We need a tracked machine that cleans the water sumps of coal mines. Today men dig out the settled slime by hand, and it takes weeks. The machine drives in on the concrete floor with one driver riding on it, gathers the slime, and pumps it away as it goes. It has to deliver 30 m³/h at 40 bar, with grains up to 15 mm, into our DN125 pipeline (148 mm clamp collar). Supply is a trailing cable, 1,140 V, 50 Hz, and the biggest motor it can start is 75 kW. There's methane, so the electrics must be certified for that. We'd build about 30 a year. It's a mid-priced machine: solid, but no luxury.

It should clear at least 3 m in one pass and be no wider than 4 m. On the way in there's a 1.6 m gate, so anything wider than that has to come off. Keep it under 6 m long and 8 t, and under 1.8 m high when parked with everything lowered. It should travel at 1 km/h or better and push into the heap with 20 kN. The gathering end must lift 300 mm clear of the floor and also get 50 mm below track level, because the floors aren't flat.

There's always timber and caked lumps in there. The driver needs to reach the floor 1.5 m ahead of the machine and lift 100 kg there, and dig with 5 kN close in front. Nobody may be able to reach turning parts where the slime drops into the pump (ISO 13857). Whatever pushes the slime through the pump will wear, so it must be changeable underground without taking the pump out.

---

**What 40 bar and 75 kW decide**

The pressure settles the pump. At 1.3 t/m³, 40 bar is about 310 m of slurry, which a centrifugal pump only reaches in several stages, all wearing in grit. A progressing-cavity pump could do it, but its rubber stator would run against coal and stone all day. I choose two hydraulically driven pistons that work in turn.

With a 200 mm bore and 800 mm stroke, each stroke moves 25.1 L. The 112 cm³ oil pump gives 166 L/min at 1,480 rpm, which drives a 100 mm ram at 0.35 m/s. A stroke takes 2.3 s and the changeover 0.3 s, so I get about 23 strokes a minute, or 35 m³/h with full barrels. The barrels must therefore fill to 86%. That is why the inlets open into a hopper with an agitator.

At 40 bar a piston needs 126 kN, which is 16 MPa in its ram. Averaged over the cycle that is 39 kW. The conveying side takes 19 kW and the changeover circuit 4 kW. At 87% efficiency this makes 71 kW at the shaft. During a stroke the demand touches 77 kW, so a power limiter trims the piston pump.

**Getting slime from a 3.5 m strip into a hopper**

A blade as wide as the head would only push slime aside. Two 500 mm augers of opposite hands bring it to the middle. A scraper chain could lift it from there, but its return strand would drag slime back. I use a 212 mm screw in a closed tube at 16°. At 280 rpm and 205 mm pitch it could carry 112 m³/h full, so 30 m³/h needs only 27% filling.

Motors at the augers' outer ends would stand in the muck, with hoses across the whole head. Instead the lift screw drives the augers through a 6:1 gearbox between them. The 540 N m motor at the dry top end gives at most 3.2 kN m there. At the 16 MPa relief it is 720 N m, or 4.3 kN m, against the gearbox's 7 kN m peak.

The screw's foot must stand in a pool to pick anything up. Each auger hub carries six paddles that lift slurry over an apron: 500 L/min over 12 pockets at 47 rpm is 0.9 L a pocket.

**A head that lifts without losing the hopper**

The conveyor pivots on a 60 mm pin at the hopper's front wall, so its outlet moves only about 40 mm over the whole lift. Two 80 mm rams stand on the front cross tie. Head, conveyor and arm come to about 1.9 t. Even with all of that at the augers, the rams need 25 kN together, and they give 160 kN at 16 MPa. The rest breaks the head out of settled slime. Guide posts with bronze pads take the side load, which would otherwise twist the pivot.

A ram at 20 MPa pushes 100 kN down on the frame, 485 mm ahead of the first cross member. An 80 x 240 x 12 rail has a section modulus of 333 cm³, so it sees 146 MPa in S355.

The arm stands on a platform over the conveyor tube, because the decks beside it hold the driver and the motor. Digging with 5 kN near the head asks 4.4 kN m of the boom, 3.8 of the stick and 2.4 of the bucket; their rams give 12, 7 and 4 at mid-stroke. Holding valves on the lift and boom rams keep a burst hose from dropping the head or the boom.

**The changeover valve**

Ball valves would jam on lumps. A swinging S-tube has a clear bore and one main wearing joint. I cast it in steel with a 12 mm wall; mitred tube would put edges in the flow. At 30 a year a sand pattern is reasonable.

Slurry pushes on its inlet with 147 kN, 280 mm off the axis. That makes 41 kN m, which the two bearings, 587 mm apart, take as 70 kN each. On the 90 x 60 mm shaft bush this is 13 MPa. A rubber ring behind the cutting ring follows wear. The outlet pulls on the hopper with 113 kN (190 mm seal), so both end walls are 40 mm thick and two bolted ties join them.

The barrels are honed, chromed C45 tube, clamped by four M20 rods. The pair nearer the working barrel takes 100 kN, or 204 MPa on 245 mm² each. That load comes and goes with the strokes, so the rods need a preload above it to spare their threads; it has still to be worked out.

**Tracks and body**

Bought planetary drives of 4 kN m on a 156 mm pitch radius give 51 kN together, at 1.2 km/h. Pushing with 20 kN needs a grip of 0.29 on the floor. Ground pressure is about 74 kPa over the track between the wheels, which suits concrete.

If the machine rocks on one roller a side, that roller carries 34 kN. Its axle ends bear in welded saddles, at 35 MPa, so the bolts only clamp.

The motor's 550 mm flange fixes the body's width. The motor lies on the right deck with its pumps in line. Tank, starter and driver are on the left, and the slurry pump lies low between the rails.

**Making it, thirty times a year**

That volume pays for no stamping dies or moulds. Structure is laser- or plasma-cut S355 and S235 plate, folded where it saves a weld, with sawn tube and bar. Lip, sprockets, bucket edge and tooth are 450 HB wear steel. Pins are 42CrMo4, most of them in self-lubricating bronze bushes. The hopper's two bearing seats are bored in line after welding. Motor, oil pumps, oil valves, rams, track chains, track drives, gearbox and bearings are bought.

**Oil, cables and stops**

Hoses cross the pivots in loops with some slack. Valve returns go through a manifold, cooler and filter; case drains go straight to the tank. At 0.45 kW/K, an estimated 18 kW of losses holds the oil 40 K above the air.

The starter is flameproof, and the sensors lie on intrinsically safe circuits. A methane sensor, three stop buttons and a switch at the grate all drop two relays in series. Pumps stop, the accumulator empties and the track brakes close.

**Assembly and service**

The frame is welded first, then tracks, water box with its rams, barrels and hopper go on. The conveyor is lowered in and pinned, the head bolted to it, and then arm, power unit, hoses and covers follow. For a piston change, a hatch opens the water box. With the 156 mm link between rod and piston taken out, the piston is drawn into the box and lifted through.

Holding valves alone don't make a raised head safe to work under. Two 340 mm struts of folded 10 mm plate, stowed on the hopper's rear wall, slip over the lift rams' rods, which show 347 mm with the head right up. The bolts that stow the struts then close their open sides. If a ram pulls down at 20 MPa, its 69 kN and 12 kN of head put about 60 MPa on the strut's end.

**Check against the brief**

- 30 m³/h at 40 bar on 75 kW: to be tested; it depends on 86% filling and on how much the limiter trims.
- Grains to 15 mm: met; the grate's slots are 20 mm and the pipe is DN125. The outlet ends in the 148 mm clamp collar.
- Supply: met; the 75 kW main motor and the 1.5 kW fan motor are both specified for 1,140 V, 50 Hz.
- Methane: certified units are specified; the whole machine's approval is still to be obtained.
- Pass and width: met, 3.5 m.
- 1.6 m gate: met, 1.42 m over the bolt heads with the head unbolted.
- Length: met, 5.29 m with the arm drawn in.
- Height: met, 1.54 m with head down and boom level. Raising the head lifts the boom's knee by about 0.4 m.
- Mass: 7 t estimated with oil and water; to be weighed.
- Speed and push: 1.2 km/h met with the lift screw stopped, since screw and tracks share one 93 L/min gear pump and the screw at full speed takes 88; this speed takes motors of about 50 cm³ in the 45:1 drives, which their order must still state; the drives cover 20 kN, but grip on slimy concrete is to be tested.
- Head travel: met, 377 mm up and 79 mm below track level at the lip's back edge.
- Reach: met. With the stick out, the tooth is 2.85 m from a boom foot 1.17 m high, so it meets the floor 1.87 m ahead of the cage. Lifting 100 kg there takes about 5 kN m of the boom's 12.
- Digging with 5 kN: met close to the head; at 1.87 m ahead of the cage the boom gives about 4.6 kN.
- Reach to turning parts: met at the conveyor's outlet, where behind 40 mm openings the last flight is about 230 mm away round the tube's edge. Met under the grate too: the S-tube's smooth outlet neck turns about 100 mm below the grate's top, and ISO 13857 asks for 120 mm under 20 mm slots, so the six slots over the neck stay uncut. That costs 9% of the open area. The nearest slot left is 102 mm beside the neck's axis and about 201 mm above it, so 225 mm away; less the neck's radius of 102 mm, that leaves 123 mm. The gap at the grate's rear edge is 7 mm. Missed outside the hopper's front wall: the S-tube's lever and its ram swing in the open between hood and hopper. A fixed guard must close that space; it isn't in the model yet.
- Pistons: met, through the hatch: its opening is 224 mm wide for the 200 mm piston, and 107 mm stand free in the box for the piston's length of 100 mm.
- Driver: seat and controls are on the left deck; a roof over him is missed.
- Cost: not costed; the bought units need quotes and the steelwork a price before release.

A weak spot I accept: the S-tube lifts out upward, so the conveyor must come off first. One stays open: the tank holds about 230 L to the brim for 339 L/min of pump flow, which is little time to settle. If a hot run shows foam at the suction, the tank must grow. Three more I don't accept, and each must be put right before release. The S-tube's lever and ram still lack their fixed guard. The driver has no roof: the left deck must carry a canopy tested against falling stone, which folds to park under 1.8 m. Its posts, its hinges and its clearance to the swinging boom have to be worked out. The cage's ribs stop lumps, not hands, so the front relies on the start horn and the stops: a detector for the tags that miners wear must drop the same two relays when anyone on foot nears the cage. Still to be tested: that the augers stop before he reaches them, and that the seated driver's own tag doesn't trip it. The detector's type, place and range have to be worked out first. The model has neither the canopy nor the detector yet.

design.py (build123d, millimetres) builds the pieces and their assembly, and ends with product, the parts list, where each made piece names the folder of its shop programs. Part 1 of 6:

FILE: design.py
"""Tracked mine-sump cleaning machine. It works toward -x; its left side is -y."""
import math
from contextlib import contextmanager
from functools import cache

from build123d import *


# Tracks: 101.6 pitch chain with triple-grouser shoes
track_y, shoe_width, chain_pitch, chain_links, sprocket_teeth = 520, 300, 101.6, 40, 19
link_half, shoe_height, bush_d, chain_rails = 28, 22, 28, (27, 52)
pitch_r = chain_pitch / 2 / math.sin(2 * math.pi / sprocket_teeth)
tread_r = math.sqrt(pitch_r ** 2 - (chain_pitch / 2) ** 2) - link_half  # a straight link's middle comes this near to a wheel's axis
wheel_x, wheel_z = (chain_links - sprocket_teeth / 2) * chain_pitch / 4, pitch_r + link_half + shoe_height
sprocket_phase = (8 * chain_pitch - wheel_x) / chain_pitch * 720 / sprocket_teeth - 90
sprocket_t, hub_flange_t, hub_pilot, hub_circle, drive_pilot = 20, 15, 200, 230, 160
drive_holes = [(97.5 * math.cos(k * math.pi / 4), 97.5 * math.sin(k * math.pi / 4)) for k in range(8)]
roller_xs, roller_d, roller_end_d, roller_shim_t = (-525, -175, 175, 525), 70, 44, 1
saddle_d, saddle_leg, saddle_t, saddle_play, saddle_lead = 70, 15, 12, 0.5, 2
roller_z = shoe_height + 2 * link_half + roller_d / 2
beam_x, beam_z, beam_half, beam_t, drive_plate_t = (-815, 560), (90, 270), 100, 12, 25
bulkhead_x, tensioner_holes = -190, [(-35, 0), (35, 0)]
strap_xs, strap_holes = (-250, 440), [(x, z) for x in (-20, 20) for z in (170, 205)]

# Frame
deck_x, deck_y, deck_z, deck_t = (-1080, 1240), (295, 695), 500, 20
rail_y, rail_w, rail_h, rail_x = 315, 80, 240, (-855, 1400)
rail_top = deck_z - deck_t
rail_bottom, edge_z = rail_top - rail_h, rail_top - 15
cross_w, cross_h, cross_xs, front_tie_x, rear_tie_x, rear_tie_half = 150, 100, (-340, 360), -760, 1310, 495
cross_z, frame_wall = rail_bottom - cross_h / 2, 12

# Head: guard, trough and augers
auger_x, auger_z, auger_d, auger_pitch, auger_core_d, auger_phase = -1640, 300, 500, 240, 88.9, 180
head_half, funnel_half, ring_t, rib_t, rib_count = 1750, 385, 15, 12, 7
trough_r, trough_t, ring_r = 262, 12, 308
trough_end = head_half - ring_t
trough_out = trough_r + trough_t
rib_pitch = (trough_end - funnel_half) / rib_count
back_rib_ys, lip_x, lip_t, lip_land = (650, 1295), (-205, 45), 16, 12
top_bar_half, top_bar_z, top_bar_hole_ys = 40, (trough_r, trough_r + 30), (450, 900, 1670)
rod_r, rod_angles, rod_hole, rod_shift = 285, (145, 190), 17.5, 0.7  # the rods are welded to one side of their holes
auger_y, auger_wall, auger_shaft_d, auger_key = (317, 1715), 16, 80, (22, 5, 110)  # DIN 6885: width, height over the shaft, length
flight_runs, flight_datum_y = [(330, 8), (1350, 3)], 375  # where each run of half turns starts; where the helix crosses the auger's own X
steady_y, steady_w, steady_shim_t, steady_holes, steady_cap_span, journal_d, journal_length = 1320, 40, 3, (-22, 22), 156, 100, 48
wheel_y, wheel_gap, wheel_hub_d, wheel_neck_d, wheel_neck_end, wheel_pin_y, wheel_pin_d = (170, 290), 3, 190, 120, 325, 304, 16
paddle_count, paddle_t, paddle_lead, paddle_mitre = 6, 25, 85, 50  # a paddle's face stands 85 ahead of the axis, so it leans back
channel_top, channel_wall_t, channel_post_t, channel_holes = 105, 10, 12, [(308, 5), (308, 70)]
gearbox_half, gearbox_foot_t, gearbox_tube_d, gearbox_shaft_d, gearbox_shim_t, bracket_t = 145, 24, 190, 90, 2, 20
gearbox_holes = [(-100, -105), (-35, -132), (35, -132), (100, -105)]

# Lift conveyor; s runs up its axis from the augers
lift_slope, tube_d, tube_wall = 16, 245, 12
funnel_s, back_plate_s, tube_s, top_flange_s, flange_t = 400, 540, (560, 3200), 3380, 20
funnel_depth, feed_mitre, inlet_wall_s, inlet_wall_top = tube_d / 2 + trough_t + 10, 54, (186, 196), 60
crest_angle = lift_slope - math.degrees(math.asin(tube_d / 2 / trough_r))  # the apron ends level with the funnel's floor
outlet_depth, outlet_front_t, guard_t, guard_mesh, guard_screw_ats = 230, 12, 6, 40, [(-205, 35), (-205, 145)]
guide_x, guide_z, guide_w, guide_t, guide_post_t, guide_play = -600, (480, 840), 90, 20, 30, 1
pad_z, pad_size, pad_screw_span = 565, (80, 50, 20), 40
flange_d, flange_circle, flange_screws, head_flange_d, head_circle, head_bolts, dowel_d = 310, 276, 8, 344, 296, 12, 12
screw_d, screw_pitch, screw_core_d, screw_turns, screw_s, flights_s = 212, 205, 60, 14, (210, 3370), 215
housing_s, housing_length, motor_circle = top_flange_s + flange_t, 85, 194
lift_pivot, lift_base, lift_top, lift_y = (1340, 880), (-900, 180), (-900, 860), 195
platform_x, platform_y, platform_z, platform_t = (-1060, -435), (-285, 240), 910, 16
platform_top, platform_beam_xs, platform_beam_h = platform_z + platform_t, (-1010, -800), 150
panel_y, panel_top, panel_hole_xs = -230, 1125, (-1025, -815, -715)
display_at, station_ats, ear_span, sensor_at, horn_at = (-980, 1045), [(-795, 1065), (-615, 1065)], 120, (-520, -55), (-705, -25)

# Arm
swing_x, post_top, post_gusset_t, swing_lever, swing_base, swing_z = -1085, 1130, 20, 130, (-560, 165), 1002.5
boom_foot, boom_base = (-1220, 1172), (-1295, 930)
boom_tip, boom_rod_pin, stick_base_pin = (-1645, -12), (-665, 83), (-875, 335)  # from the boom's foot
boom_half, boom_t, cover_t, bracket_gap = 56, 12, 6, 56.5
boom_top_line = [(55, 22), (-695, 342), (-1495, 82)]
boom_bottom_line = [(20, -62), (-672, 215), (-1495, -32)]
boom_knee_r, hose_clamps, clamp_slopes = (900, 1000), [(-190, 58), (-660, 215), (-1130, 140)], (-23, -2, 17)
clamp_span, clamp_h = 29, 26  # DIN 3015-3, group 2
boom_strap_at, boom_strap_size = 275, (20, 8)  # along the top cover from its foot
stick_length, stick_slope, stick_half, stick_r = 680, 65, 41, (58, 38)
stick_rod_pin, bucket_base_pin, stick_chin, rocker_pin, link_pin = (-162, -85), (50, -149), (132, -149), (540, 0), (600, -192)  # along the stick
stick_brow, stick_head_holes = (78, 312, 500), [(-129, -122), (-53, -143), (12, -154), (-21, -114)]  # the arc of the head's front edge
bucket_slope, ear_pitch, bucket_half = 39, 115, 80
bucket_line, bucket_peak = [(58, -10), (58, -195), (330, -190), (555, -145)], (285, -32)
eye_half, lug_t, link_y, link_t, rocker_y, clevis_half, clevis_lug_t = 41, 12, 29, 25, 55, 33, 25
pin_play, pin_float, bush_press = 0.06, 0.5, 0.05  # H8/f7; end float; a bush over its seat
pin_head_t, pin_flat, lug_bore = 8, 1, 36  # a pin's head has a flat this far outside its shank
lift_lug_t, lift_lug_r, ball_seat_d = 20, 42, 47  # ISO 12240-1, GE 30

# Cylinders: bore, barrel, rod, closed length, stroke
lift_ram, swing_ram, valve_ram = (80, 95, 45, 610, 350), (63, 76, 35, 450, 155), (63, 76, 35, 383, 134)
boom_ram, stick_ram, bucket_ram = (70, 83, 40, 578, 284), (63, 76, 35, 698, 304), (63, 76, 35, 444, 230)
lock_valve, lock_valve_step, elbow_h = (50, 26, 60), 70, 30  # wide, proud of the barrel, long; beyond the base port
stick_pipe_end = 340  # from the base pin
stick_hose_loop = [(45, -68, -133), (5, -100, -105), (-10, -97, -50), (-7, -56, -11)]  # from the rod port; slack for the barrel's rocking
strut_length, strut_t, strut_at, strut_holes = 340, 10, (260, 510), [(0, -110), (0, 110)]  # stowed on the hopper's rear wall

# Slurry pump
pump_y, pump_z, pump_bore, pump_stroke, barrel_d, barrel_length = 140, 365, 200, 800, 8.75 * 25.4, 950
barrel_chrome, barrel_lead = 0.25, (1.25, 8)  # the lead-in closes the piston's lips
hopper_x, wall_t, hopper_wall_t, hopper_t, spectacle_t = (1420, 2120), 25, 40, 12, 19.7
hopper_in, spot_depth = (hopper_x[0] + hopper_wall_t, hopper_x[1] - hopper_wall_t), 1
seal_gap, seal_room_d = 3, 213  # O-rings of 4 mm cord stand in gaps of 3
seal_lead_angle, seal_lead_length, seal_lead_r = 15, 6, 1  # ISO 3601-2: the lead-in of a bore that an O-ring enters
gasket_t, gasket_gap = 2, 1.6
box_x, box_half, box_top, tub_t = (225, hopper_x[0] - barrel_length - 2 * seal_gap), 270, 486, 10
piston_x = box_x[1] + 24
barrel_holes = [(-pump_y, pump_z), (pump_y, pump_z)]
tie_holes = [(y, pump_z + z) for y in (-238, 238) for z in (-92, 92)]
ram_holes = [(y, z) for y in (-57.5, 57.5) for z in (-57.5, 57.5)]
lid_holes, lid_t, hatch_half, hatch_t, drain_at = (-100, 100), 10, 122, 8, (0, 262)
switch_x, switch_gap, collar_d, collar_t, collar_recess = 300, 4, 112, 44, 6
spool_length, spool_flange_t, spool_pilot, spool_holes = 156, 16, 40, [(u, v) for u in (-30, 30) for v in (-30, 30)]
valve_r, valve_swing = 280, 30
valve_z = pump_z + valve_r * math.cos(math.radians(valve_swing))
valve_x, valve_bore, valve_d, inlet_d, inlet_pilot, ring_squeeze = (1555, 1970), 180, 204, 220, (216, 18), 2
outlet_bore, neck_d, neck_length, sleeve_d, sleeve_length, relief_w = 160, 176, 107, 190, 80, 6
shaft_x, valve_shaft_d, journal_half, hub_d, hub_length, taper_d, valve_arm_t = 1440, 90, 60, 135, 100, (88, 78), 25  # tapers 1:10
valve_key, valve_key_floor, valve_key_z, draw_circle, draw_t = (22, 14, 70), 34, 72, 44, 16  # DIN 6885
valve_lever, valve_lever_x, valve_base = 130, 1327, (450, 720)
spectacle_holes, spectacle_foot_holes = [(-262, 445), (262, 445), (-60, 505), (60, 505)], [(-pump_y, 226), (pump_y, 226)]
shaft_seat_d, shaft_flange, shaft_circle, outlet_seat_d, outlet_flange, outlet_circle, grease_at = 130, (200, 20), 165, 240, (298, 28), 270, (110, -11)

# Hopper
hopper_line = [(0, 182), (170, 182), (300, 322), (300, 575), (400, 680), (400, 915)]
hopper_fall, hopper_holes, foot_x, foot_holes = 10, [(388, 290), (388, 440)], 1535, [(-45, 365), (45, 365)]
hopper_tie_d, hopper_ties = 40, [(y, 690) for y in (-170, 170)]
front_clamp_holes, rear_clamp_holes = [(y, z) for y in (-388, 388) for z in (365, 895)], [(y, 785) for y in (-360, -120, 120, 360)]  # hold the hopper while it is bored
grate_holes, grate_slots, grate_slot, grate_pitch, grate_t = (-250, 250), 22, 20, 32, 16
grate_end, grate_gap, ledge_w, buffer_h = 305, 5, 50, 30
cleaning_z, cleaning_bore, cleaning_circle, cleaning_d = 310, 190, 225, 255
agitator_at, agitator_circle, agitator_bolt_y = (1935, 437), 130, 245
vibrator_at, vibrator_span, tongue_half = (-155, -90), 176, 70  # along the grate, and below it
grate_switch_at, grate_switch_d, hopper_station_at = (1745, 834), 30, (1900, 735)
accumulator_at, coupler_at = (1015, 380), (1520, 515)

# Power unit: IEC 280S motor, flange FF500, feet 457 x 368
motor_x, motor_y, motor_height, motor_z = -100, 412, 280, 930
motor_foot_xs, motor_foot_y, motor_flange_d, motor_spigot_d, motor_flange_circle = (190, 558), 228.5, 550, 450, 500
bell_length, pump_length, pump_pilot, pump_circle, pump_shaft_d, pump_key = 290, 270, 152.4, 228.6, 44.45, 11.11  # SAE D, four bolts
gear_pilot, gear_span = 127, 181  # SAE C, two bolts
cooler_at, cooler_holes = (1015, 470, 1065), [(x, y) for x in (-125, 125) for y in (-125, 165)]
tank_x, tank_y, tank_z, tank_foot_ys = (460, 1140), (-670, -150), (540, 1220), (-620, -400)
tank_bolt_xs, filter_at, suction_at = (437, 1163), (620, -450), (-240, 632)
tank_foot_size, drain_pad_at, drain_pad_t, drain_zs = (60, 40, 6), (-200, 700), 20, range(-90, 91, 45)
suction_bore, suction_circle, tank_posts = 80, 130, [(700, -352), (1115, -352)]
breather_at, manhole_at = (1060, -450), (850, -400)
baffle_y, baffle_end, baffle_top = -350, 990, 1190
starter_at, starter_holes = (95, -480), [(x, y) for x in (-200, 200) for y in (-100, 100)]
gland_xs, gland_z, small_gland_xs, small_gland_z, safe_gland_zs = (-90, 0, 90), 180, (-120, -60, 0, 60, 120), 262, (335, 380)
bank_ats, bank_sections = [(-430, -520), (-865, 480), (-570, 480), (700, 480)], (4, 4, 2, 3)  # chassis, arm, slurry rams, hopper
bank_pitch, bank_end, bank_boss_d, bank_port_y, bank_port_zs, bank_cap_z = 56, 52, 42, 92, (90, 140), 40  # ports G3/4, with room for nuts of 37 over corners
pilot_at, pilot_holes, pilot_ports = (-1005, -490), [(0, -62), (0, 62)], [(y, z) for y in (-24, 24) for z in (40, 85)]
manifold_at, manifold_half, manifold_h, manifold_port_ys, manifold_holes = (-330, 470), 130, 80, (-84, -28, 28, 84), [(-42, -56), (42, 56)]
gallery_d, gallery_length, port_spot, drain_spot = 40, 236, (43, 1), (30, 0.5)
sae_holes = [(x, y) for x in (-34.95, 34.95) for y in (-17.85, 17.85)]  # SAE J518 code 61, 1 1/2 inch
gear_sections = [(30, 115), (135, 200), (220, 270), (290, 325)]

# Covers
sheet_t, sheet_r, roof_z, eave_z, eave_y = 3, 4, 1380, 1292, 565
hood_x, hood_y, lamp_at, lamp_circle = (-1077, 1220), 300, (432, 1280), 150
hood_lug_xs, hood_post_xs, hood_handle_ats, trip_box_at = (-1000, -500, 270, 1100), (-1057, 1200), [(-555, 475), (740, 475)], (1112, 447)
cabinet_x, cabinet_seam_x, cabinet_y, canopy_y, skirt_top = (-185, 1187), 420, 330, 220, 828
bow_xs, bow_side_zs, bow_top_ys, cabinet_lug_xs = (-110, 345), (560, 790, 865, 925, 1200), (245, 430), (480, 800, 1120)
door_top_screw, cabinet_foot_at = (-18, 1250), (1210, -605)
roof_strap_t, roof_strap_pitch, hood_straps, seam_strap = 10, 70, [(-1000, 413), (-95, 475), (300, 475)], (406, -426)
bow_t, bow_foot_holes = 12, [(-48, -640), (48, -640)]
cabinet_handle_at, window_at, window_size = (490, -470), (104, 1090), (170, 180)
seat_x, seat_leg_x, seat_y, seat_z, seat_lug_xs = (-650, -255), -555, 350, 775, (-510, -300)
backrest_holes, backrest_rib_ys, seat_foot_holes = [(-225, -600), (-225, -400)], (-575, -425), [(-620, -324), (-560, -324)]
earth_ats = [(360, -400), (560, 330)]
console_y, console_lug_xs, joystick_x, joystick_ys = 315, (-1040, -930), -955, (-385, -590)
console_line = [(-1075, 500), (-1105, 560), (-1105, 800), (-1025, 860), (-875, 860)]
lug_hole_z, handle_span = deck_z + 22, 140
case_half, case_wall, case_floor, case_h, case_lid_t = 82, 14, 18, 90, 14
trip_box_size, board_size, board_holes = (195, 195, 160), (120, 90), [(x, y) for x in (-54, 54) for y in (-39, 39)]

ADD, CUT = Mode.ADD, Mode.SUBTRACT
X, Y, Z = Vector(1, 0, 0), Vector(0, 1, 0), Vector(0, 0, 1)
SIDES = (-1, 1)


# Sketches and features
# Cut steel plates are deburred and their edges broken 0.3 to 0.5 by hand, which is not drawn

def polar(r, angle):
    return r * math.cos(math.radians(angle)), r * math.sin(math.radians(angle))


def ring_of(d, count, start=0, centre=(0, 0)):
    """Evenly spaced points on a bolt circle."""
    return shifted([polar(d / 2, start + 360 * k / count) for k in range(count)], *centre)


def shifted(points, du, dv):
    return [(u + du, v + dv) for u, v in points]


def mirrored(half):
    """An outline from its +u half."""
    return [*half, *((-u, *rest) for u, *rest in half[::-1] if u)]


def mirrored_z(half):
    """A turned profile from its +z half."""
    return [*half, *((r, -z) for r, z in half[::-1])]


def left(points):
    return [(-u, *rest) for u, *rest in points]


def sloped(s, n):
    """A point s up the conveyor and n above its axis, as (x, z) from the augers."""
    (a, b), (c, d) = polar(s, lift_slope), polar(n, lift_slope + 90)
    return a + c, b + d


def outline(*corners):
    """A polygon; a corner's third number rounds it."""
    with BuildSketch() as sketch:
        Polygon(*[corner[:2] for corner in corners], align=None)
        for u, v, r in (corner for corner in corners if len(corner) == 3):
            fillet(sketch.vertices().sort_by_distance((u, v, 0))[0], r)
    return sketch.sketch


def oblong(u0, u1, v0, v1, r=0):
    return outline(*[(*corner, r) if r else corner for corner in ((u0, v0), (u1, v0), (u1, v1), (u0, v1))])


def lobes(*circles):
    """The outline drawn tight round circles (u, v, r), counter-clockwise; without r, a corner."""
    circles = [(Vector(c[0], c[1]), c[2] if len(c) == 3 else 0) for c in circles]
    pairs = list(zip(circles, circles[1:] + circles[:1]))
    normals = [math.degrees(math.atan2((b - a).Y, (b - a).X) - math.acos((ra - rb) / (b - a).length)) for (a, ra), (b, rb) in pairs]
    with BuildSketch() as sketch:
        with BuildLine():
            for k, ((a, ra), (b, rb)) in enumerate(pairs):
                Line(a + polar(ra, normals[k]), b + polar(rb, normals[k]))
                if ra:
                    turn = (normals[k] - normals[k - 1]) % 360
                    ThreePointArc(*[a + polar(ra, normals[k - 1] + turn * t) for t in (0, 0.5, 1)])
        make_face()
    return sketch.sketch


def beside(path, t):
    """The line t to the left of a path."""
    points = [Vector(p[0], p[1]) for p in path]
    lefts = [Z.cross((b - a).normalized()) for a, b in zip(points, points[1:])]
    return [tuple(p + (a + b) * (t / (1 + a.dot(b))))[:2] for p, a, b in zip(points, lefts[:1] + lefts, lefts + lefts[-1:])]


def folded(path, t, r):
    """The section of a folded sheet that lies to the left of the path, with inside radius r."""
    near, far = list(path), beside(path, t)
    for k in range(1, len(path) - 1):
        a, b, c = (Vector(*p) for p in path[k - 1:k + 2])
        to_left = (b - a).cross(c - b).Z * t > 0
        near[k], far[k] = (*near[k], r + abs(t) * to_left), (*far[k], r + abs(t) * (not to_left))
    return outline(*near, *far[::-1])


def slab(sketch, start, end, plane=Plane.XY, mode=ADD):
    extrude(plane.offset(start) * sketch, amount=end - start, dir=plane.z_dir, mode=mode)


def block(x0, x1, y0, y1, z0, z1, r=0, mode=ADD):
    slab(oblong(x0, x1, y0, y1, r), z0, z1, mode=mode)


def drum(d, start, end, at=((0, 0),), plane=Plane.XY, mode=ADD):
    with Locations(plane.offset(start)), Locations(*at):
        Cylinder(d / 2, end - start, align=(Align.CENTER, Align.CENTER, Align.MIN), mode=mode)


def holes(d, at=((0, 0),), plane=Plane.XY, start=-3000, end=3000):
    drum(d, start, end, at, plane, CUT)


def blind_holes(d, depth, at, plane):
    """Holes from the plane downward, ending in the drill's point."""
    for u, v in at:
        turned([(0, 0), (d / 2, 0), (d / 2, -depth), (0, -depth - 0.3 * d)], Plane(plane.from_local_coords((u, v)), plane.x_dir, plane.z_dir), CUT)


def slots(length, width, at, angle=0, plane=Plane.XY, start=-3000, end=3000):
    with BuildSketch() as sketch, Locations(*at):
        SlotOverall(length, width, rotation=angle)
    slab(sketch.sketch, start, end, plane, CUT)


def turned(profile, plane=Plane.XY, mode=ADD):
    """Revolves (r, z) about the plane's normal."""
    revolve(Plane(plane.origin, plane.x_dir, -plane.y_dir) * outline(*profile), Axis(plane.origin, plane.z_dir), mode=mode)


def box_tube(w, h, wall, length):
    slab(oblong(-w / 2, w / 2, -h / 2, h / 2, 2 * wall), 0, length)
    block(wall - w / 2, w / 2 - wall, wall - h / 2, h / 2 - wall, 0, length, wall, CUT)


def boss(outside, bore, length, seat=0):
    """A turned sleeve with lead-ins at both ends, and shoulders for bushes as long as seat."""
    a, b = bore / 2, outside / 2
    shoulders = [(a, length - seat), (a - 2, length - seat), (a - 2, seat), (a, seat)] if seat else []
    turned([(a + 1, 0), (b - 1, 0), (b, 1), (b, length - 1), (b - 1, length), (a + 1, length), (a, length - 1), *shoulders, (a, 1)])


def helicoid(inside, outside, pitch, turn, lower, upper, left=False):
    """A screw surface about Z, thickened: lower and upper are each (square to it, along Z)."""
    start = Plane.XY.offset(-pitch * turn / 720).rotated((0, 0, turn / 2 if left else -turn / 2))
    radii = [inside / 2 + (outside - inside) / 2 * (k / 6) ** 2 for k in range(7)]
    a, b = ([start.from_local_coords((r, 0, square * math.hypot(1, pitch / math.tau / r) + rise)) for r in radii] for square, rise in (lower, upper))
    section = Face(Wire([Edge.make_spline(a), Edge.make_line(a[-1], b[-1]), Edge.make_spline(b[::-1]), Edge.make_line(b[0], a[0])]))
    return Solid.sweep(section, start * Edge.make_helix(pitch, pitch * turn / 360, outside / 2, lefthand=left), is_frenet=True)


# Places

def at(origin, z=Z, x=None):
    z = Vector(z)
    return Location(Plane(origin, Vector(x) if x else Y if abs(z.X) > 0.99 else X, z))


def side(y, x=0, z=0):
    """A plate drawn in (x, z) that reaches from y toward -y."""
    return at((x, y, z), -Y)


def both_sides(gap, t, x=0, z=0):
    return [side(-gap, x, z), side(gap + t, x, z)]


def across(x, y=0, z=0):
    """A plate drawn in (y, z) that reaches from x toward +x."""
    return at((x, y, z), X)


def on(place, points, z=0, under=False):
    """Screws at points of a piece, their heads above its level z or under it."""
    return [place * Pos(u, v, z) * Rot(180 * under, 0, 0) for u, v in points]


def within(frame, places):
    return [frame * place for place in places]


def point(frame, x, z, y=0):
    return (frame * Pos(x, y, z)).position


head_at = Pos(auger_x, 0, auger_z)
lift_at = head_at * Rot(0, -lift_slope, 0)
boom_at = Pos(boom_foot[0], 0, boom_foot[1])
stick_at = boom_at * Pos(boom_tip[0], 0, boom_tip[1]) * Rot(0, stick_slope, 0)
bucket_at = Pos(point(stick_at, stick_length, 0)) * Rot(0, bucket_slope, 0)
valve_at = Pos(0, 0, valve_z) * Rot(-valve_swing, 0, 0)
motor_at = Pos(motor_x, motor_y, motor_z)
bank_places = [Pos(x, y, deck_z) * Rot(0, 0, 180 * (y < 0)) for x, y in bank_ats]
rim_front, rim_back = Vector(top_bar_half, trough_out), Vector(*sloped(back_plate_s, 175))
rim_slope = math.degrees(math.atan2((rim_back - rim_front).Y, (rim_back - rim_front).X))
hopper_top = lambda x: hopper_line[-1][1] - (x - hopper_in[0]) * math.tan(math.radians(hopper_fall))
hopper_mid = sum(hopper_in) / 2
grate_at = Pos(hopper_mid, 0, hopper_top(hopper_mid) - 25) * Rot(0, hopper_fall, 0)
grate_half = hopper_line[-1][0] - hopper_t
link_length = (point(bucket_at, 0, -ear_pitch) - point(stick_at, *link_pin)).length
rocker_length = math.dist(rocker_pin, link_pin)


def up_tube(s):
    """A piece about Z, standing s up the conveyor's axis with its +Y upward."""
    return lift_at * across(s)


def bank_half(sections):
    return bank_pitch * sections / 2 + bank_end


def bank_ports(sections):
    """The (x, z) of the work ports: two to a section, one above the other."""
    return [(bank_pitch * (k - (sections - 1) / 2), z) for k in range(sections) for z in bank_port_zs]


def bank_holes(sections):
    return [(s * (bank_half(sections) - 9), y) for s in SIDES for y in (-85, 85)]


def bank_bolts(bank):
    return shifted(bank_holes(bank_sections[bank]), *bank_ats[bank])


# Standard parts

# Screws and threaded rods are class 8.8; hexagon socket screws and the gearbox's bolts are 10.9. Each that has
# no lock nut goes in with a threadlocker that also seals, which is not drawn
HEXAGON_HEADS = {8: (13, 5.3), 10: (16, 6.4), 12: (18, 7.5), 16: (24, 10), 20: (30, 12.5)}


@cache
def make_screw(standard, d, length):
    with BuildPart() as screw:
        turned([(0, 0), (d / 2, 0), (d / 2, 0.6 - length), (d / 2 - 0.6, -length), (0, -length)])
        if standard == "ISO4017":
            slab(outline(*ring_of(HEXAGON_HEADS[d][0] / math.cos(math.pi / 6), 6)), 0, HEXAGON_HEADS[d][1])
        else:
            radius, height = (0.75 * d + 0.5 * (d < 12), d) if standard == "ISO4762" else (0.875 * d, 0.55 * d)
            turned([(0, 0), (radius, 0), (radius, height * (0.9 if standard == "ISO4762" else 0.3)), (radius * (0.88 if standard == "ISO4762" else 0.55), height), (0, height)])
            slab(outline(*ring_of(0.75 * d, 6)), 0.45 * height, height, mode=CUT)
    return screw.part


@cache
def make_lock_nut(d):
    flats, (hexagon, height) = HEXAGON_HEADS[d][0], {16: (14.8, 19.6), 20: (18, 24)}[d]
    with BuildPart() as nut:
        slab(outline(*ring_of(flats / math.cos(math.pi / 6), 6)), 0, hexagon)
        turned([(0, hexagon), (0.47 * flats, hexagon), (0.4 * flats, height), (0, height)])
        holes(d)
    return nut.part


@cache
def make_set_screw(d, length):
    with BuildPart() as screw:
        turned([(0, 0), (d / 2, 0), (d / 2, 0.6 - length), (d / 2 - 0.6, -length), (0, -length)])
        slab(outline(*ring_of(0.58 * d, 6)), -0.6 * d, 0, mode=CUT)
    return screw.part


@cache
def make_dowel(d, length):
    with BuildPart() as dowel:
        turned([(0, 0), (0.4 * d, 0), (d / 2, 0.1 * d), (d / 2, length - 0.1 * d), (0.4 * d, length), (0, length)])
    return dowel.part


@cache
def make_o_ring(bore, cord):
    with BuildPart() as ring:
        Torus((bore + cord) / 2, cord / 2)
    return ring.part


def grommet(hole, wall, bore):
    """A rubber sleeve with a flange, 0.6 larger than its hole."""
    r = hole / 2 + 0.3
    with BuildPart() as sleeve:
        turned([(bore / 2, -3), (r - 1.5, -3), (r, 0), (r, wall), (r + 3, wall), (r + 3, wall + 3), (bore / 2, wall + 3)])
    return sleeve.part


def lip_seal(shaft, outside, length):
    """A rubber seal that is open toward +Z, drawn into its seat and its shaft."""
    a, b = shaft / 2, outside / 2 + 0.15
    with BuildPart() as seal:
        turned([(a + 1, 0), (b, 0), (b, length), (b - 2.5, length), (b - 2.5, 3), (a + 3, 3), (a + 2.5, length - 1), (a - 0.5, length - 1), (a - 0.5, length - 3), (a + 1, 3.5)])
    return seal.part


@cache
def make_flat_ring(bore, outside, t):
    with BuildPart() as ring:
        drum(outside, 0, t)
        holes(bore)
    return ring.part


@cache
def make_key(width, height, length):
    with BuildPart() as key:
        slab(lobes((0, width / 2, width / 2), (0, length - width / 2, width / 2)), 0, height, Plane.YZ)
    return key.part


@cache
def make_bush(bore, outside, length):  # sold with an E7 bore, which the press closes to the H8 that is drawn
    r = (outside + bush_press) / 2
    with BuildPart() as bush:
        turned([(bore / 2, 0), (r - 0.5, 0), (r, 1), (r, length), (bore / 2, length)])
    return bush.part


def headed_pin(d, span):
    """A headed pin for a fork of this span, tapped M10 for its end washer; the flat on its head lies against a stop."""
    r, grip = (d - pin_play) / 2, span + pin_float
    with BuildPart() as pin:
        turned([(0, -pin_head_t), (d / 2 + 5, -pin_head_t), (d / 2 + 6, 1 - pin_head_t), (d / 2 + 6, 0), (r, 0), (r, grip - 1), (r - 1, grip), (0, grip)])
        blind_holes(10, 26, [(0, 0)], Plane.XY.offset(grip))
        block(-d, d, d / 2 + pin_flat, d, -pin_head_t, 0, mode=CUT)
    return pin.part


@cache
def make_pin_stop():
    with BuildPart() as stop:
        block(-5, 5, -pin_head_t / 2, pin_head_t / 2, -18, 18)
    return stop.part


def pin_washer(d):
    with BuildPart() as washer:
        drum(d + 12, 0, 6)
        holes(11)
    return washer.part


def ram_end(z, way, clevis, eye=eye_half):
    """A cylinder's eye or clevis for a 30 mm pin along Y at z; its neck points the way given. A clevis has a stop for the pin's head."""
    neck = 80 if clevis else 32
    if clevis:
        slab(lobes(*[(-30 * way, z + way * neck), (0, z, 30), (30 * way, z + way * neck)]), -clevis_half, clevis_half, Plane.XZ)
        block(-31, 31, -13, 13, *sorted((z - way * 31, z + way * 70)), mode=CUT)
        block(-18, 18, clevis_half, clevis_half + pin_head_t - 1, *sorted(z + way * (pin_flat + reach) for reach in (15.5, 26)))
    else:
        drum(54, 1 - eye, eye - 1, [(0, z)], Plane.XZ)
        drum(34, *sorted((z, z + way * neck)))
    holes(30, [(0, z)], Plane.XZ)
    return neck


def ram_ports(ram, clevis):
    """How far a cylinder's two ports lie from its base pin."""
    neck, (closed, stroke) = 80 if clevis else 32, ram[3:]
    return neck + 45, min(closed - neck - 2, neck + stroke + 130) - 45


LOCKED = lift_ram, boom_ram  # these carry a load-holding valve, so that a burst hose drops nothing


@cache
def make_ram_barrel(ram, clevis=False):
    """A welded hydraulic cylinder along Z from its base pin, with its two ports."""
    bore, outside, rod, closed, stroke = ram
    with BuildPart() as barrel:
        neck, ports = ram_end(0, 1, clevis), ram_ports(ram, clevis)
        mouth = ports[1] + 45
        turned([(0, neck), (outside / 2 - 6, neck), (outside / 2, neck + 6), (outside / 2, mouth - 25), (outside / 2 + 2, mouth - 25), (outside / 2 + 2, mouth), (0, mouth)])
        if ram == bucket_ram:  # its ports are elbows that look forward, out of the stick's head
            drum(24, 0, outside / 2 + elbow_h, [(0, z) for z in ports], Plane.YZ)
        else:
            drum(24, -outside / 2 - 12, 0, [(0, z) for z in ports], Plane.XZ)
        if ram == stick_ram:  # a steel pipe brings its base port forward
            drum(12, ports[0], stick_pipe_end, [(0, outside / 2 + 5)])
            drum(24, -outside / 2 - 12, 0, [(0, stick_pipe_end)], Plane.XZ)
        if ram in LOCKED:  # steel pipes join the valve to the base port, and pilot it from the rod port
            (w, proud, length), z = lock_valve, ports[0] + lock_valve_step
            block(-w / 2, w / 2, 0, outside / 2 + proud, z - length / 2, z + length / 2, 3)
            drum(12, *ports, [(0, outside / 2 + 5)])
        holes(bore, start=neck + 12, end=neck + 42 + stroke)
        holes(rod + 0.1, start=neck + 12)
    return barrel.part


@cache
def make_ram_rod(ram, clevis=False, eye=eye_half):
    """Its piston and rod, along -Z from the rod's pin."""
    bore, outside, rod, closed, stroke = ram
    with BuildPart() as piston:
        neck = ram_end(0, -1, clevis, eye)
        drum(rod, neck + 12 - closed, -neck)
        drum(bore - 0.1, neck + 12 - closed, neck + 42 - closed)
    return piston.part


@cache
def make_service_strut():  # slips over a raised lift ram's rod, between barrel and clevis; its two bolts then go into one flange and keep the rod in
    with BuildPart() as strut:
        slab(folded([(-34, 78), (-34, 0), (34, 0), (34, 78)], strut_t, 15), -strut_length / 2, strut_length / 2, Plane.XZ)
        holes(11, strut_holes)
        holes(10, [(v, 66) for _, v in strut_holes], Plane.YZ, 20)
    return strut.part


# Frame and undercarriage

@cache
def make_rail():
    with BuildPart() as rail:
        box_tube(rail_w, rail_h, frame_wall, rail_x[1] - rail_x[0])
        upper_bolts = [(wheel_z + z - rail_top + rail_h / 2, wheel_x + x - rail_x[0]) for x, z in drive_holes if z > 1]
        holes(25, upper_bolts, Plane.YZ)  # a key reaches the track drives' bolts through these
    return rail.part


@cache
def make_rail_cap():
    with BuildPart() as cap:
        block(4 - rail_w / 2, rail_w / 2 - 4, 4 - rail_h / 2, rail_h / 2 - 4, 0, 5, 20)
    return cap.part


@cache
def make_rail_flange():
    with BuildPart() as flange:
        block(rail_y - rail_w / 2, 425, rail_bottom, rail_top, 0, hopper_x[0] - rail_x[1], 8)
        holes(20, hopper_holes)
    return flange.part


@cache
def make_cross_member():
    with BuildPart() as member:
        box_tube(cross_w, cross_h, frame_wall, 2 * (track_y - beam_half))
    return member.part


@cache
def make_front_tie():
    with BuildPart() as tie:
        box_tube(cross_w, cross_h, frame_wall, 2 * rail_y + rail_w)
    return tie.part


@cache
def make_rear_tie():
    with BuildPart() as tie:
        box_tube(cross_w, cross_h, frame_wall, 2 * rear_tie_half)
    return tie.part


@cache
def make_belly_plate():  # guards the pump's cylinders from below
    with BuildPart() as plate:
        block(front_tie_x - 20, cross_xs[1] + 20, -rail_y - 25, rail_y + 25, 0, 12, 15)
        slots(160, 30, [(x, 0) for x in (-550, -120, 140)], 90)
    return plate.part


@cache
def make_tie_cap():
    with BuildPart() as cap:
        block(4 - cross_w / 2, cross_w / 2 - 4, 4 - cross_h / 2, cross_h / 2 - 4, 0, 5, 20)
    return cap.part


@cache
def make_rear_step():
    with BuildPart() as step:
        block(-105, 88, -100, 100, 0, 25, 8)
    return step.part


@cache
def make_lift_foot_lug():  # reaches round the front tie
    root, low = front_tie_x - cross_w / 2 - lift_base[0], cross_z - cross_h / 2 - lift_base[1]
    with BuildSketch() as face:
        add(lobes((root, low - 22), (root + 40, low - 22), (root + 110, low + cross_h + 15), (root + 20, low + cross_h + 25), (0, 0, lift_lug_r)))
        add(oblong(root, root + cross_w, low, low + cross_h, 2 * frame_wall), mode=CUT)
    with BuildPart() as lug:
        slab(face.sketch, 0, lift_lug_t)
        holes(ball_seat_d)
    return lug.part


@cache
def make_spherical_bearing():  # lets a lift ram lean sideways; its two rings are drawn as one
    r = (ball_seat_d + 0.02) / 2
    with BuildPart() as bearing:
        turned(mirrored_z([(15, 11), (17, 11), (18.5, 9), (r - 0.6, 9), (r, 8.4)]))
    return bearing.part


guide_y = tube_d / 2 + platform_t + pad_size[2] + guide_play


@cache
def make_guide_post():  # takes the head's side load, 20 kN, into a rail
    inner, rail, (low, high) = guide_y + guide_t, rail_y - rail_w / 2, guide_z
    with BuildPart() as post:
        slab(outline((inner, high - 10), (inner, low), (rail - 60, low - 50), (rail - 45, rail_bottom + 55), (rail, rail_bottom + 55), (rail, rail_top), (deck_y[0], rail_top), (deck_y[0], deck_z + 30), (inner + 35, high - 10)), 0, guide_post_t)
        holes(26, [max(tie_holes)])  # lets the slurry pump's tie rod through
    return post.part


@cache
def make_guide_bar():
    with BuildPart() as bar:
        block(-guide_w / 2, guide_w / 2, -guide_t / 2, guide_t / 2, *guide_z)
    return bar.part


@cache
def make_guide_pad():
    w, h, t = pad_size
    with BuildPart() as pad:
        slab(outline(*mirrored([(h / 2, 0), (h / 2, t - 2), (h / 2 - 5, t)])), -w / 2, w / 2, Plane.YZ)
        holes(9, ring_of(pad_screw_span, 2))
        holes(15, ring_of(pad_screw_span, 2), start=t / 2 - 2)
    return pad.part


@cache
def make_track_beam():
    (front, rear), (low, high) = beam_x, beam_z
    with BuildPart() as beam:
        slab(folded([(beam_half, low), (beam_half, high), (-beam_half, high), (-beam_half, low)], beam_t, 21), front, rear, Plane.YZ)
        block(front, -620, -beam_half, beam_half, high - 35, high, mode=CUT)
        slab(outline((front, low), (front + 45, low), (front, low + 45)), -beam_half, beam_half, Plane.XZ, CUT)
        slots(120, 44, [(-490, 180)], plane=Plane.XZ)
        holes(13.5, [(x, roller_z) for x in roller_xs], Plane.XZ)
        holes(10, [hole for x in strap_xs for hole in shifted(strap_holes, x, 0)], Plane.XZ)
    return beam.part


@cache
def make_idler_guide():
    with BuildPart() as guide:
        block(-10, 10, -6, 6, 0, 180)
    return guide.part


@cache
def make_beam_bulkhead():
    half, top = beam_half - beam_t, beam_z[1] - beam_t - wheel_z
    with BuildPart() as bulkhead:
        slab(outline(*mirrored([(half, -45), (half, top - 18), (half - 18, top)])), 0, 15)
        holes(13.5, tensioner_holes)
    return bulkhead.part


@cache
def make_roller_saddle():  # an end of a roller's axle bears in it, upward and fore and aft, so that the bolt only clamps
    r, seat = saddle_d / 2, (roller_end_d + saddle_play) / 2
    with BuildPart() as saddle:
        slab(lobes((-r, -saddle_leg), (r, -saddle_leg), (0, 0, r)), 0, saddle_t)
        slab(lobes((-seat, -saddle_leg), (seat, -saddle_leg), (0, -saddle_play / 2, seat)), 0, saddle_t, mode=CUT)
        slab(outline(*mirrored([(seat + saddle_lead, -saddle_leg), (seat, saddle_lead - saddle_leg)])), 0, saddle_t, mode=CUT)
    return saddle.part


@cache
def make_drive_plate():
    root = cross_xs[1] + cross_w / 2 - wheel_x
    with BuildPart() as plate:
        slab(lobes((root, beam_z[0] - wheel_z + 55), (0, 0, 130), (root, beam_z[1] - wheel_z - 30)), 0, drive_plate_t)
        holes(drive_pilot + 0.5)
        holes(13.5, drive_holes)
    return plate.part


@cache
def make_drive_stay():  # ties the drive plate to the rail
    with BuildPart() as stay:
        block(-35, 35, -10, 10, rail_y + rail_w / 2, track_y - beam_half - drive_plate_t)
    return stay.part


@cache
def make_lifting_eye():
    with BuildPart() as eye:
        slab(outline((0, -62), (66, -50, 34), (66, 50, 34), (0, 62)), 0, 15)
        slots(70, 34, [(33, 0)], 90)
    return eye.part


@cache
def make_track_guard():
    with BuildPart() as guard:
        slab(outline(*mirrored([(110, 0), (100, -72, 35)])), 0, 10)
        slots(150, 30, [(0, -41)])
    return guard.part


@cache
def make_left_deck():
    with BuildPart() as deck:
        block(*deck_x, -deck_y[1], -deck_y[0], 0, deck_t, 4)
        holes(10, [*shifted(starter_holes, *starter_at), *bank_bolts(0), *shifted(pilot_holes, *pilot_at), *((x, y) for x in tank_bolt_xs for y in tank_foot_ys)])
        holes(10, [earth_ats[0], *(hole for x in bow_xs for hole in shifted(bow_foot_holes, x, 0))])
        holes(8, [*seat_foot_holes, *backrest_holes, (cabinet_foot_at[0], cabinet_foot_at[1] - 70)])
    return deck.part


@cache
def make_right_deck():
    with BuildPart() as deck:
        block(*deck_x, *deck_y, 0, deck_t, 4)
        holes(10, [*shifted(cooler_holes, *cooler_at[:2]), *shifted(manifold_holes, *manifold_at), *(hole for bank in (1, 2, 3) for hole in bank_bolts(bank))])
        holes(10, earth_ats[1:])
        holes(12, ring_of(140, 2, 0, accumulator_at))
        holes(8, [(x, hood_y + 70) for x in hood_post_xs])
    return deck.part


@cache
def make_rear_deck():
    front, inner = deck_x[1], hopper_line[2][0] + 14
    with BuildPart() as deck:
        slab(outline((front, deck_y[0]), (rail_x[1], deck_y[0]), (rail_x[1], inner), (1640, inner), (1640, 630, 25), (front, 630)), 0, deck_t)
        holes(12, [*shifted(foot_holes, foot_x, 0), *ring_of(140, 2, 90, coupler_at)])
    return deck.part


@cache
def make_deck_edge():
    with BuildPart() as edge:
        block(-6, 6, -15, 15, 0, deck_x[1] - deck_x[0])
        holes(10, [(0, x + dx - deck_x[0]) for x in strap_xs for dx in (-20, 20)], Plane.YZ)
    return edge.part


@cache
def make_deck_nose():
    with BuildPart() as nose:
        block(-6, 6, -15, 15, 0, deck_y[1] - 12 - deck_y[0])
    return nose.part


@cache
def make_cover_lug():
    with BuildPart() as lug:
        slab(outline(*mirrored([(28, 0), (28, 40, 10)])), 0, 8)
        holes(8, [(0, lug_hole_z - deck_z)])
    return lug.part


@cache
def make_deck_strap():
    inner, outer = track_y + beam_half, deck_y[1]
    with BuildPart() as strap:
        slab(folded([(outer, rail_top), (outer, 345), (inner, 270), (inner, 148)], 10, 15), -40, 40, Plane.YZ)
        holes(11, [*strap_holes, (-20, edge_z), (20, edge_z)], Plane.XZ)
    return strap.part


@cache
def make_motor_bearer():
    with BuildPart() as bearer:
        box_tube(120, 120, frame_wall, 2 * motor_foot_y + 78)
    return bearer.part


@cache
def make_motor_pad():
    with BuildPart() as pad:
        block(-35, 35, -15, 15, -motor_foot_y - 35, motor_foot_y + 35)
        holes(20, [(0, s * motor_foot_y) for s in SIDES], Plane.XZ)
    return pad.part


@cache
def make_valve_ram_stand():
    with BuildPart() as stand:
        slab(lobes((-110, deck_z - valve_base[1]), (150, deck_z - valve_base[1]), (0, 0, 36)), 0, clevis_lug_t)
        holes(lug_bore)
        holes(44, [(coupler_at[1] - valve_base[0], deck_z + 75 - valve_base[1])])
    return stand.part


@cache
def make_stand_gusset():  # carries the valve ram's stand through the deck to the rail
    inner = rail_y + rail_w / 2
    with BuildPart() as gusset:
        slab(outline((inner, rail_top - 190), (inner + 40, rail_top - 190), (valve_base[0] + 150, rail_top - 25), (valve_base[0] + 150, rail_top), (inner, rail_top)), 0, 20)
    return gusset.part


@cache
def make_supply_grommet():
    return grommet(44, clevis_lug_t, 33)


@cache
def make_track_chain():
    def station(pitches):
        straight = 2 * wheel_x / chain_pitch
        half, run = divmod(pitches + straight / 2, chain_links / 2)
        turn = max(run - straight, 0) * 720 / sprocket_teeth
        return Rot(0, 0, 180 * half) * Pos(min(run, straight) * chain_pitch - wheel_x, 0) * Rot(0, 0, turn) * Pos(0, -pitch_r)

    plate, tip = -link_half - 9, -link_half - shoe_height
    shoe = outline((49, -link_half), (-49, -link_half), (-49, plate), *((x + dx, v) for x in (-36, 0, 36) for dx, v in ((-6, plate), (-3.5, tip), (3.5, tip), (6, plate))), (49, plate))
    pins = [station(k).position for k in range(chain_links)]
    links = [at((a + b) / 2, Z, b - a) for a, b in zip(pins, pins[1:] + pins[:1])]
    loop, window = [tuple(pin) for pin in pins + pins[:2]], oblong(-17, 17, -16, 4)
    with BuildSketch() as rails:
        add(outline(*beside(loop, -link_half - 1)[1:-1]))
        add(outline(*beside(loop, link_half)[1:-1]), mode=CUT)
        add(Sketch([link * window.face() for link in links]), mode=CUT)
    with BuildPart() as track:
        for s in SIDES:
            slab(rails.sketch, *sorted(s * y for y in chain_rails))
        drum(bush_d, -chain_rails[1] - 3, chain_rails[1] + 3, pins)
        slab(Sketch([link * shoe.face() for link in links]), -shoe_width / 2, shoe_width / 2)
    return track.part


@cache
def make_sprocket():
    with BuildSketch() as wheel:
        Circle(pitch_r + 10)
        with PolarLocations(pitch_r, sprocket_teeth):
            add(lobes((0, 0, bush_d / 2 + 0.2), (16, -24), (16, 24)), mode=CUT)
    with BuildPart() as sprocket:
        slab(wheel.sketch, 0, sprocket_t)
        holes(hub_pilot + 0.5)
        holes(13.5, ring_of(hub_circle, 12))
    return sprocket.part


DRIVE = "planetary track drive 45:1 with hydraulic motor and spring brake, 4 kN m"


@cache
def make_track_drive_case():
    with BuildPart() as case:
        turned([(0, -55), (drive_pilot / 2 - 3, -55), (drive_pilot / 2, -52), (drive_pilot / 2, 0), (115, 0), (115, 22), (92, 22), (92, 45), (70, 45), (70, 160), (0, 160)])
        holes(12, drive_holes, end=22)
    return case.part

@cache
def make_track_drive_hub():  # its flange runs between the chain's rails
    seat = beam_half - sprocket_t / 2
    with BuildPart() as hub:
        turned([(70.05, 45.1), (92, 45.1), (92, seat - hub_flange_t), (127, seat - hub_flange_t), (127, seat), (hub_pilot / 2, seat), (hub_pilot / 2, 222), (hub_pilot / 2 - 3, 225), (0, 225), (0, 160.1), (70.05, 160.1)])
        holes(12, ring_of(hub_circle, 12))
        holes(9, ring_of(178, 12), start=221)
        holes(26, start=221)
    return hub.part


IDLER = "front idler group with yoke, recoil spring and grease tensioner"


@cache
def make_idler():
    with BuildPart() as idler:
        turned(mirrored_z([(20.05, 54), (45, 54), (55, 14), (tread_r - 24, 14), (tread_r - 16, chain_rails[1]), (tread_r, chain_rails[1]), (tread_r, chain_rails[0] - 1), (tread_r + 11, chain_rails[0] - 4)]))
    return idler.part


@cache
def make_idler_yoke():
    seat, half = bulkhead_x + wheel_x, beam_half - beam_t - 0.5
    with BuildPart() as yoke:
        block(-38, 190, -half, half, -22, 22)
        block(-38, 150, -54.1, 54.1, -22, 22, mode=CUT)
        drum(40, -half, half, plane=Plane.XZ)
        coils = [(r, 330 + 30 * k + dz) for k in range(7) for r, dz in ((30, 0), (46, 5), (46, 20), (30, 25))]
        turned([(0, 190), (30, 190), (30, 315), (48, 315), (48, 328), (30, 328), *coils, (30, seat - 35), (48, seat - 35), (48, seat), (0, seat)], Plane.YZ)
        holes(12, tensioner_holes, Plane.YZ, seat - 28)
    return yoke.part


ROLLER = "sealed track roller 70 x 180"


@cache
def make_track_roller():
    with BuildPart() as roller:
        turned(mirrored_z([(15.05, 70), (roller_d / 2 + 7, 70), (roller_d / 2 + 7, 59), (roller_d / 2, 56), (roller_d / 2, 22), (roller_d / 2 - 6, 16)]))
    return roller.part


@cache
def make_roller_axle():
    half = beam_half - beam_t - roller_shim_t
    with BuildPart() as axle:
        turned(mirrored_z([(0, half - 26), (6, half - 26), (6, half), (roller_end_d / 2, half), (roller_end_d / 2, 70.1), (15, 70.1)]))
    return axle.part


# Head

@cache
def make_lip():
    with BuildPart() as lip:
        block(*lip_x, -head_half, head_half, 0, lip_t)
        slab(outline((lip_x[0], lip_land), (lip_x[0] + polar(50, 20)[0], lip_land + polar(50, 20)[1]), (lip_x[0], 40)), -head_half, head_half, Plane.XZ, CUT)
    return lip.part


def trough_section(top):
    """The trough's plate, from its flat foot on the lip round to the angle top."""
    with BuildSketch() as section:
        Circle(trough_out)
        Circle(trough_r, mode=CUT)
        add(outline((0, 0), (0, -400), (600, -400), polar(600, top)), mode=Mode.INTERSECT)
        add(oblong(-50, 0, -trough_out, -trough_r))
    return section.sketch


@cache
def make_trough():
    with BuildPart() as trough:
        slab(trough_section(math.degrees(math.atan2(top_bar_z[0], top_bar_half))), 0, trough_end - funnel_half)
    return trough.part


@cache
def make_feed_apron():  # the breast in which the paddles lift the slurry on to the funnel's floor
    with BuildPart() as apron:
        slab(trough_section(crest_angle), -funnel_half, funnel_half)
    return apron.part


@cache
def make_top_bar():
    with BuildPart() as bar:
        block(-top_bar_half, top_bar_half, -15, 15, 0, trough_end - funnel_half + rib_t)
        holes(14, [(0, trough_end - y) for y in top_bar_hole_ys], Plane.XZ)
        holes(18, [(x, trough_end - steady_y) for x in steady_holes], Plane.XZ)
    return bar.part


@cache
def make_guard_rib():
    with BuildSketch() as arc:
        Circle(rod_r + 21)
        Circle(rod_r - 21, mode=CUT)
        add(outline((-top_bar_half, 400), (-400, 400), (-400, -trough_out), (-85, -trough_out), (-85, 0), (-top_bar_half, 0)), mode=Mode.INTERSECT)
    with BuildPart() as rib:
        slab(arc.sketch, 0, rib_t)
        holes(rod_hole, [polar(rod_r - rod_shift, angle) for angle in rod_angles])
    return rib.part


@cache
def make_back_rib():
    with BuildSketch() as arc:
        with Locations((24, 6)):
            Circle(ring_r)
        Circle(trough_out, mode=CUT)
        add(outline((top_bar_half + 2, 400), (top_bar_half + 2, 0), (130, 0), (130, -trough_out), (400, -trough_out), (400, 400)), mode=Mode.INTERSECT)
    with BuildPart() as rib:
        slab(arc.sketch, 0, rib_t)
        holes(20, [polar(299, 58)])
    return rib.part


@cache
def make_end_ring():
    with BuildSketch() as face:
        Circle(ring_r)
        Circle(trough_r + 2, mode=CUT)
        add(oblong(-400, 400, -400, -trough_out), mode=CUT)
        add(oblong(-85, 0, -trough_out, 0), mode=CUT)
    with BuildPart() as ring:
        slab(face.sketch, 0, ring_t)
        holes(rod_hole, [polar(rod_r - rod_shift, angle) for angle in rod_angles])
        holes(15, [polar(rod_r + 2, angle) for angle in (-60, -22, 22, 68)])
    return ring.part


@cache
def make_guard_rod():
    with BuildPart() as rod:
        drum(16, 0, head_half - funnel_half + rib_t)
    return rod.part


def rim_height(s):
    """How far the funnel's rim lies above the conveyor's axis at s."""
    return 175 + (back_plate_s - s) * math.tan(math.radians(lift_slope - rim_slope))


@cache
def make_funnel_side():
    with BuildSketch() as face:
        add(outline(polar(trough_r, -45), polar(trough_out + 12, -45), sloped(funnel_s, -funnel_depth), sloped(funnel_s, rim_height(funnel_s)), tuple(rim_front)[:2], (top_bar_half, 0)))
        Circle(trough_r, mode=CUT)
        add(trough_section(crest_angle), mode=CUT)
    with BuildPart() as plate:
        slab(face.sketch, 0, 10)
    return plate.part


wing_ends = Vector(funnel_s, funnel_half - 10), Vector(back_plate_s, 185)
wing_length = (wing_ends[1] - wing_ends[0]).length


@cache
def make_funnel_wing():
    with BuildPart() as wing:
        slab(outline((0, -funnel_depth), (wing_length, -funnel_depth), (wing_length, rim_height(back_plate_s) - 1.5), (0, rim_height(funnel_s) - 1.5)), 0, 10)
    return wing.part


floor_s = polar(trough_out, crest_angle - lift_slope)[0]


@cache
def make_funnel_floor():  # lies level with the underside of the lift tube, behind the apron
    with BuildPart() as floor:
        slab(outline(*mirrored([(funnel_half - 10, floor_s), *((end.Y, end.X) for end in wing_ends)])), 0, trough_t)
    return floor.part


feed_length = back_plate_s - inlet_wall_s[1] - tube_d / 2 * math.tan(math.radians(feed_mitre))


@cache
def make_feed_trough():  # carries the lift tube's bore on under the screw's first flight
    rise = tube_d * math.tan(math.radians(feed_mitre))
    with BuildPart() as trough:
        drum(tube_d, -feed_length - rise, 0)
        holes(tube_d - 2 * tube_wall)
        slab(outline((-tube_d, -feed_length - rise), (tube_d, -feed_length - rise), (tube_d, rise - feed_length)), -tube_d, tube_d, Plane.YZ, CUT)
    return trough.part


bracket_y = gearbox_half + gearbox_shim_t


@cache
def make_inlet_wall():  # closes the pool round the screw's foot, between the two brackets
    with BuildPart() as wall:
        block(-bracket_y, bracket_y, -math.sqrt(trough_r ** 2 - inlet_wall_s[1] ** 2), inlet_wall_top, *inlet_wall_s)
        holes(screw_core_d + 2)
    return wall.part


channel_y = wheel_y[1] + wheel_gap


def over_floor(x):
    """The (x, z) at x of the funnel's floor, from the augers."""
    return x, x * math.tan(math.radians(lift_slope)) - tube_d / 2 / math.cos(math.radians(lift_slope))


@cache
def make_channel_wall():  # the outer wall of a wheel's channel; it lifts out to let the auger pass
    neck = wheel_neck_d / 2 + 2
    with BuildSketch() as face:
        Circle(trough_r - 0.5)
        add(outline(*shifted([over_floor(200), over_floor(335)], 0, 0.5), (335, channel_top, 10), (0, channel_top), (0, 0)))
        add(outline((neck, -300), (400, -300), (400, channel_top), (20, channel_top, 10), (20, 0), (neck, 0)), mode=Mode.INTERSECT)
        Circle(neck, mode=CUT)
    with BuildPart() as wall:
        slab(face.sketch, 0, channel_wall_t)
        holes(13.5, channel_holes)
    return wall.part


@cache
def make_channel_post():  # carries that wall on to the funnel's wing
    (near, far), outer = wing_ends, channel_y + channel_wall_t + channel_post_t
    wing_s = near.X + (far.X - near.X) * (near.Y - outer) / (near.Y - far.Y)
    with BuildSketch() as face:
        add(outline(over_floor(200), sloped(wing_s, -tube_d / 2), sloped(wing_s, -15), (200, channel_top)))
        Circle(trough_out, mode=CUT)
    with BuildPart() as post:
        slab(face.sketch, 0, channel_post_t)
        holes(12, channel_holes)
    return post.part


@cache
def make_funnel_back():
    with BuildPart() as back:
        block(-185, 185, -175, 175, 0, flange_t)
        holes(tube_d - 2 * tube_wall)
        holes(16, ring_of(head_circle, head_bolts, 15))
        holes(dowel_d + 0.05, ring_of(head_circle, 2))
    return back.part


@cache
def make_funnel_rim():
    length = (rim_back - rim_front).length
    knee = length - (back_plate_s - funnel_s) / math.cos(math.radians(lift_slope - rim_slope))
    outer = [(funnel_half - 35, 4), (funnel_half + 20, 4), (funnel_half + 20, knee + 10), (205, length)]
    inner = [(175, length - 45), (funnel_half - 35, knee - 15)]
    with BuildPart() as rim:
        slab(outline(*outer, *left(outer[::-1]), *left(inner[::-1]), *inner), 0, 8)
    return rim.part


@cache
def make_gearbox_bracket():  # its rear half is the inner wall of a wheel's channel
    slot = gearbox_shaft_d / 2 + 3
    with BuildSketch() as cheek:
        Circle(trough_r)
        add(outline((0, -300), (300, -300), (300, channel_top), (20, channel_top, 20), (20, 0), (0, 0)), mode=Mode.INTERSECT)
    with BuildSketch() as face:
        add(outline((-165, -trough_out), (0, -trough_out), (0, 0), sloped(0, -slot), (*sloped(-165, -slot), 60), (-200, -200, 60)))
        add(cheek.sketch)
        add(trough_section(crest_angle), mode=CUT)
        add(lobes((0, 0, slot), sloped(-100, slot), sloped(-100, -slot)), mode=CUT)
        add(outline((-135, -238, 15), (-25, -238, 15), (-45, -170, 15), (-135, -145, 20), (-160, -195, 20)), mode=CUT)
    with BuildPart() as bracket:
        slab(face.sketch, 0, bracket_t)
        holes(20, [sloped(*hole) for hole in gearbox_holes])
    return bracket.part


def gearbox_foot():
    """The outline of the gearbox's two feet, which lie under its outputs."""
    return lobes(*((*hole, 24) for hole in gearbox_holes), (85, -55), (-85, -55))


@cache
def make_gearbox_shim():  # a thinner or thicker one centres the gearbox on the screw
    with BuildPart() as shim:
        slab(gearbox_foot(), 0, gearbox_shim_t)
        holes(22, gearbox_holes)
    return shim.part


# The bevel pair, 16 and 24 teeth of module 6.5, carries only the screw motor's torque; each end of the cross tube holds a planetary
# stage, 22 and 66 teeth of module 2.25 with four planets, that can take all of the output
GEARBOX, gearbox_ratio = "bevel-planetary gearbox 6:1 (spiral bevel 1.5:1, then 4:1 in each output), hollow input 45, two keyed shafts 80 with face seals, 3.5 kN m, 7 kN m peak", 6


@cache
def make_auger_gearbox():
    r = gearbox_tube_d / 2
    with BuildPart() as case:
        turned([(0, -175), (80, -175), (84, -168), (112, -168), (112, -152), (109, -150), (112, -148), (112, -132), (100, -132), (100, 60), (55, 110), (55, 170), (0, 170)], Plane.YZ)
        turned(mirrored_z([(0, gearbox_half), (r, gearbox_half), (r, 110), (r - 2, 108), (r, 106)]), Plane.XZ)
        for s in SIDES:
            slab(gearbox_foot(), *sorted((s * gearbox_half, s * (gearbox_half - gearbox_foot_t))), Plane.XZ)
            holes(22, gearbox_holes, Plane.XZ, *sorted((s * gearbox_half, s * (gearbox_half - gearbox_foot_t))))
        slab(outline((-132, 60), (-132, 112), (-60, 112), (-15, 60)), -14, 14, Plane.XZ)
        slab(outline(*ring_of(30, 6, 0, (20, 0))), 60, 110)  # the oil plug
        drum(15, -176, -168, ring_of(196, 8, 22.5), Plane.YZ)  # the cover's screws
        holes(gearbox_shaft_d + 0.1, plane=Plane.XZ)
        holes(100.1, plane=Plane.XZ, start=-20.1, end=20.1)
        holes(70.1, plane=Plane.YZ, start=51, end=150.1)
        holes(60.1, plane=Plane.YZ, start=51)
    return case.part


@cache
def make_gearbox_input():  # the screw's foot slides 11 mm each way in it
    with BuildPart() as sleeve:
        turned([(0, 51.1), (35, 51.1), (35, 150), (30, 150), (30, 172), (24.5, 172), (22.5, 168), (22.5, 56), (0, 56)])
        block(0, 26.4, -7.05, 7.05, 56, 172, mode=CUT)
    return sleeve.part


@cache
def make_gearbox_output():  # its two shafts turn together, and are drawn as one with their keys
    r, end, (key_w, key_h, key_l) = auger_shaft_d / 2, auger_y[0] - 2, auger_key
    with BuildPart() as shaft:
        turned(mirrored_z([(0, end), (r - 2, end), (r, end - 2), (r, wheel_y[0]), (gearbox_shaft_d / 2, wheel_y[0]), (gearbox_shaft_d / 2, 20), (50, 20)]))
        for s in SIDES:
            block(0, r + key_h, -key_w / 2, key_w / 2, *sorted((s * (wheel_y[0] + 6), s * (wheel_y[0] + 6 + key_l))))
        holes(wheel_pin_d, [(0, s * wheel_pin_y) for s in SIDES], Plane.XZ)
    return shaft.part


core_pilot_r = auger_core_d / 2 - auger_wall - 0.3
wheel_w, wheel_length, wheel_keyway = wheel_y[1] - wheel_y[0], wheel_neck_end - wheel_y[0], (auger_key[0] + 0.05, auger_shaft_d / 2 + auger_key[1] + 0.4)


@cache
def make_auger_hub():  # the drum of the paddle wheel, which holds the pool up to its top
    bore, rim, neck, socket, floor = auger_shaft_d / 2 + 0.03, wheel_hub_d / 2, wheel_neck_d / 2, auger_core_d / 2 + 0.3, auger_y[0] - wheel_y[0]
    with BuildPart() as hub:
        turned([(bore + 1, 0), (rim - 1, 0), (rim, 1), (rim, wheel_w - 1), (rim - 1, wheel_w), (neck, wheel_w), (neck, wheel_length - 1), (neck - 1, wheel_length), (socket, wheel_length), (socket, floor), (bore, floor), (bore, 1)])
        block(0, wheel_keyway[1], -wheel_keyway[0] / 2, wheel_keyway[0] / 2, 0, wheel_length, mode=CUT)
        holes(wheel_pin_d, [(0, wheel_pin_y - wheel_y[0])], Plane.XZ)
    return hub.part


@cache
def make_spring_pin():
    r, half = wheel_pin_d / 2, wheel_neck_d / 2
    with BuildPart() as pin:
        turned(mirrored_z([(r - 3, half), (r - 1, half), (r, half - 2)]))
        block(0, r, -1, 1, -half, half, mode=CUT)
    return pin.part


@cache
def make_auger_core():
    with BuildPart() as core:
        drum(auger_core_d, 0, auger_y[1] - auger_y[0])
        holes(auger_core_d - 2 * auger_wall)
    return core.part
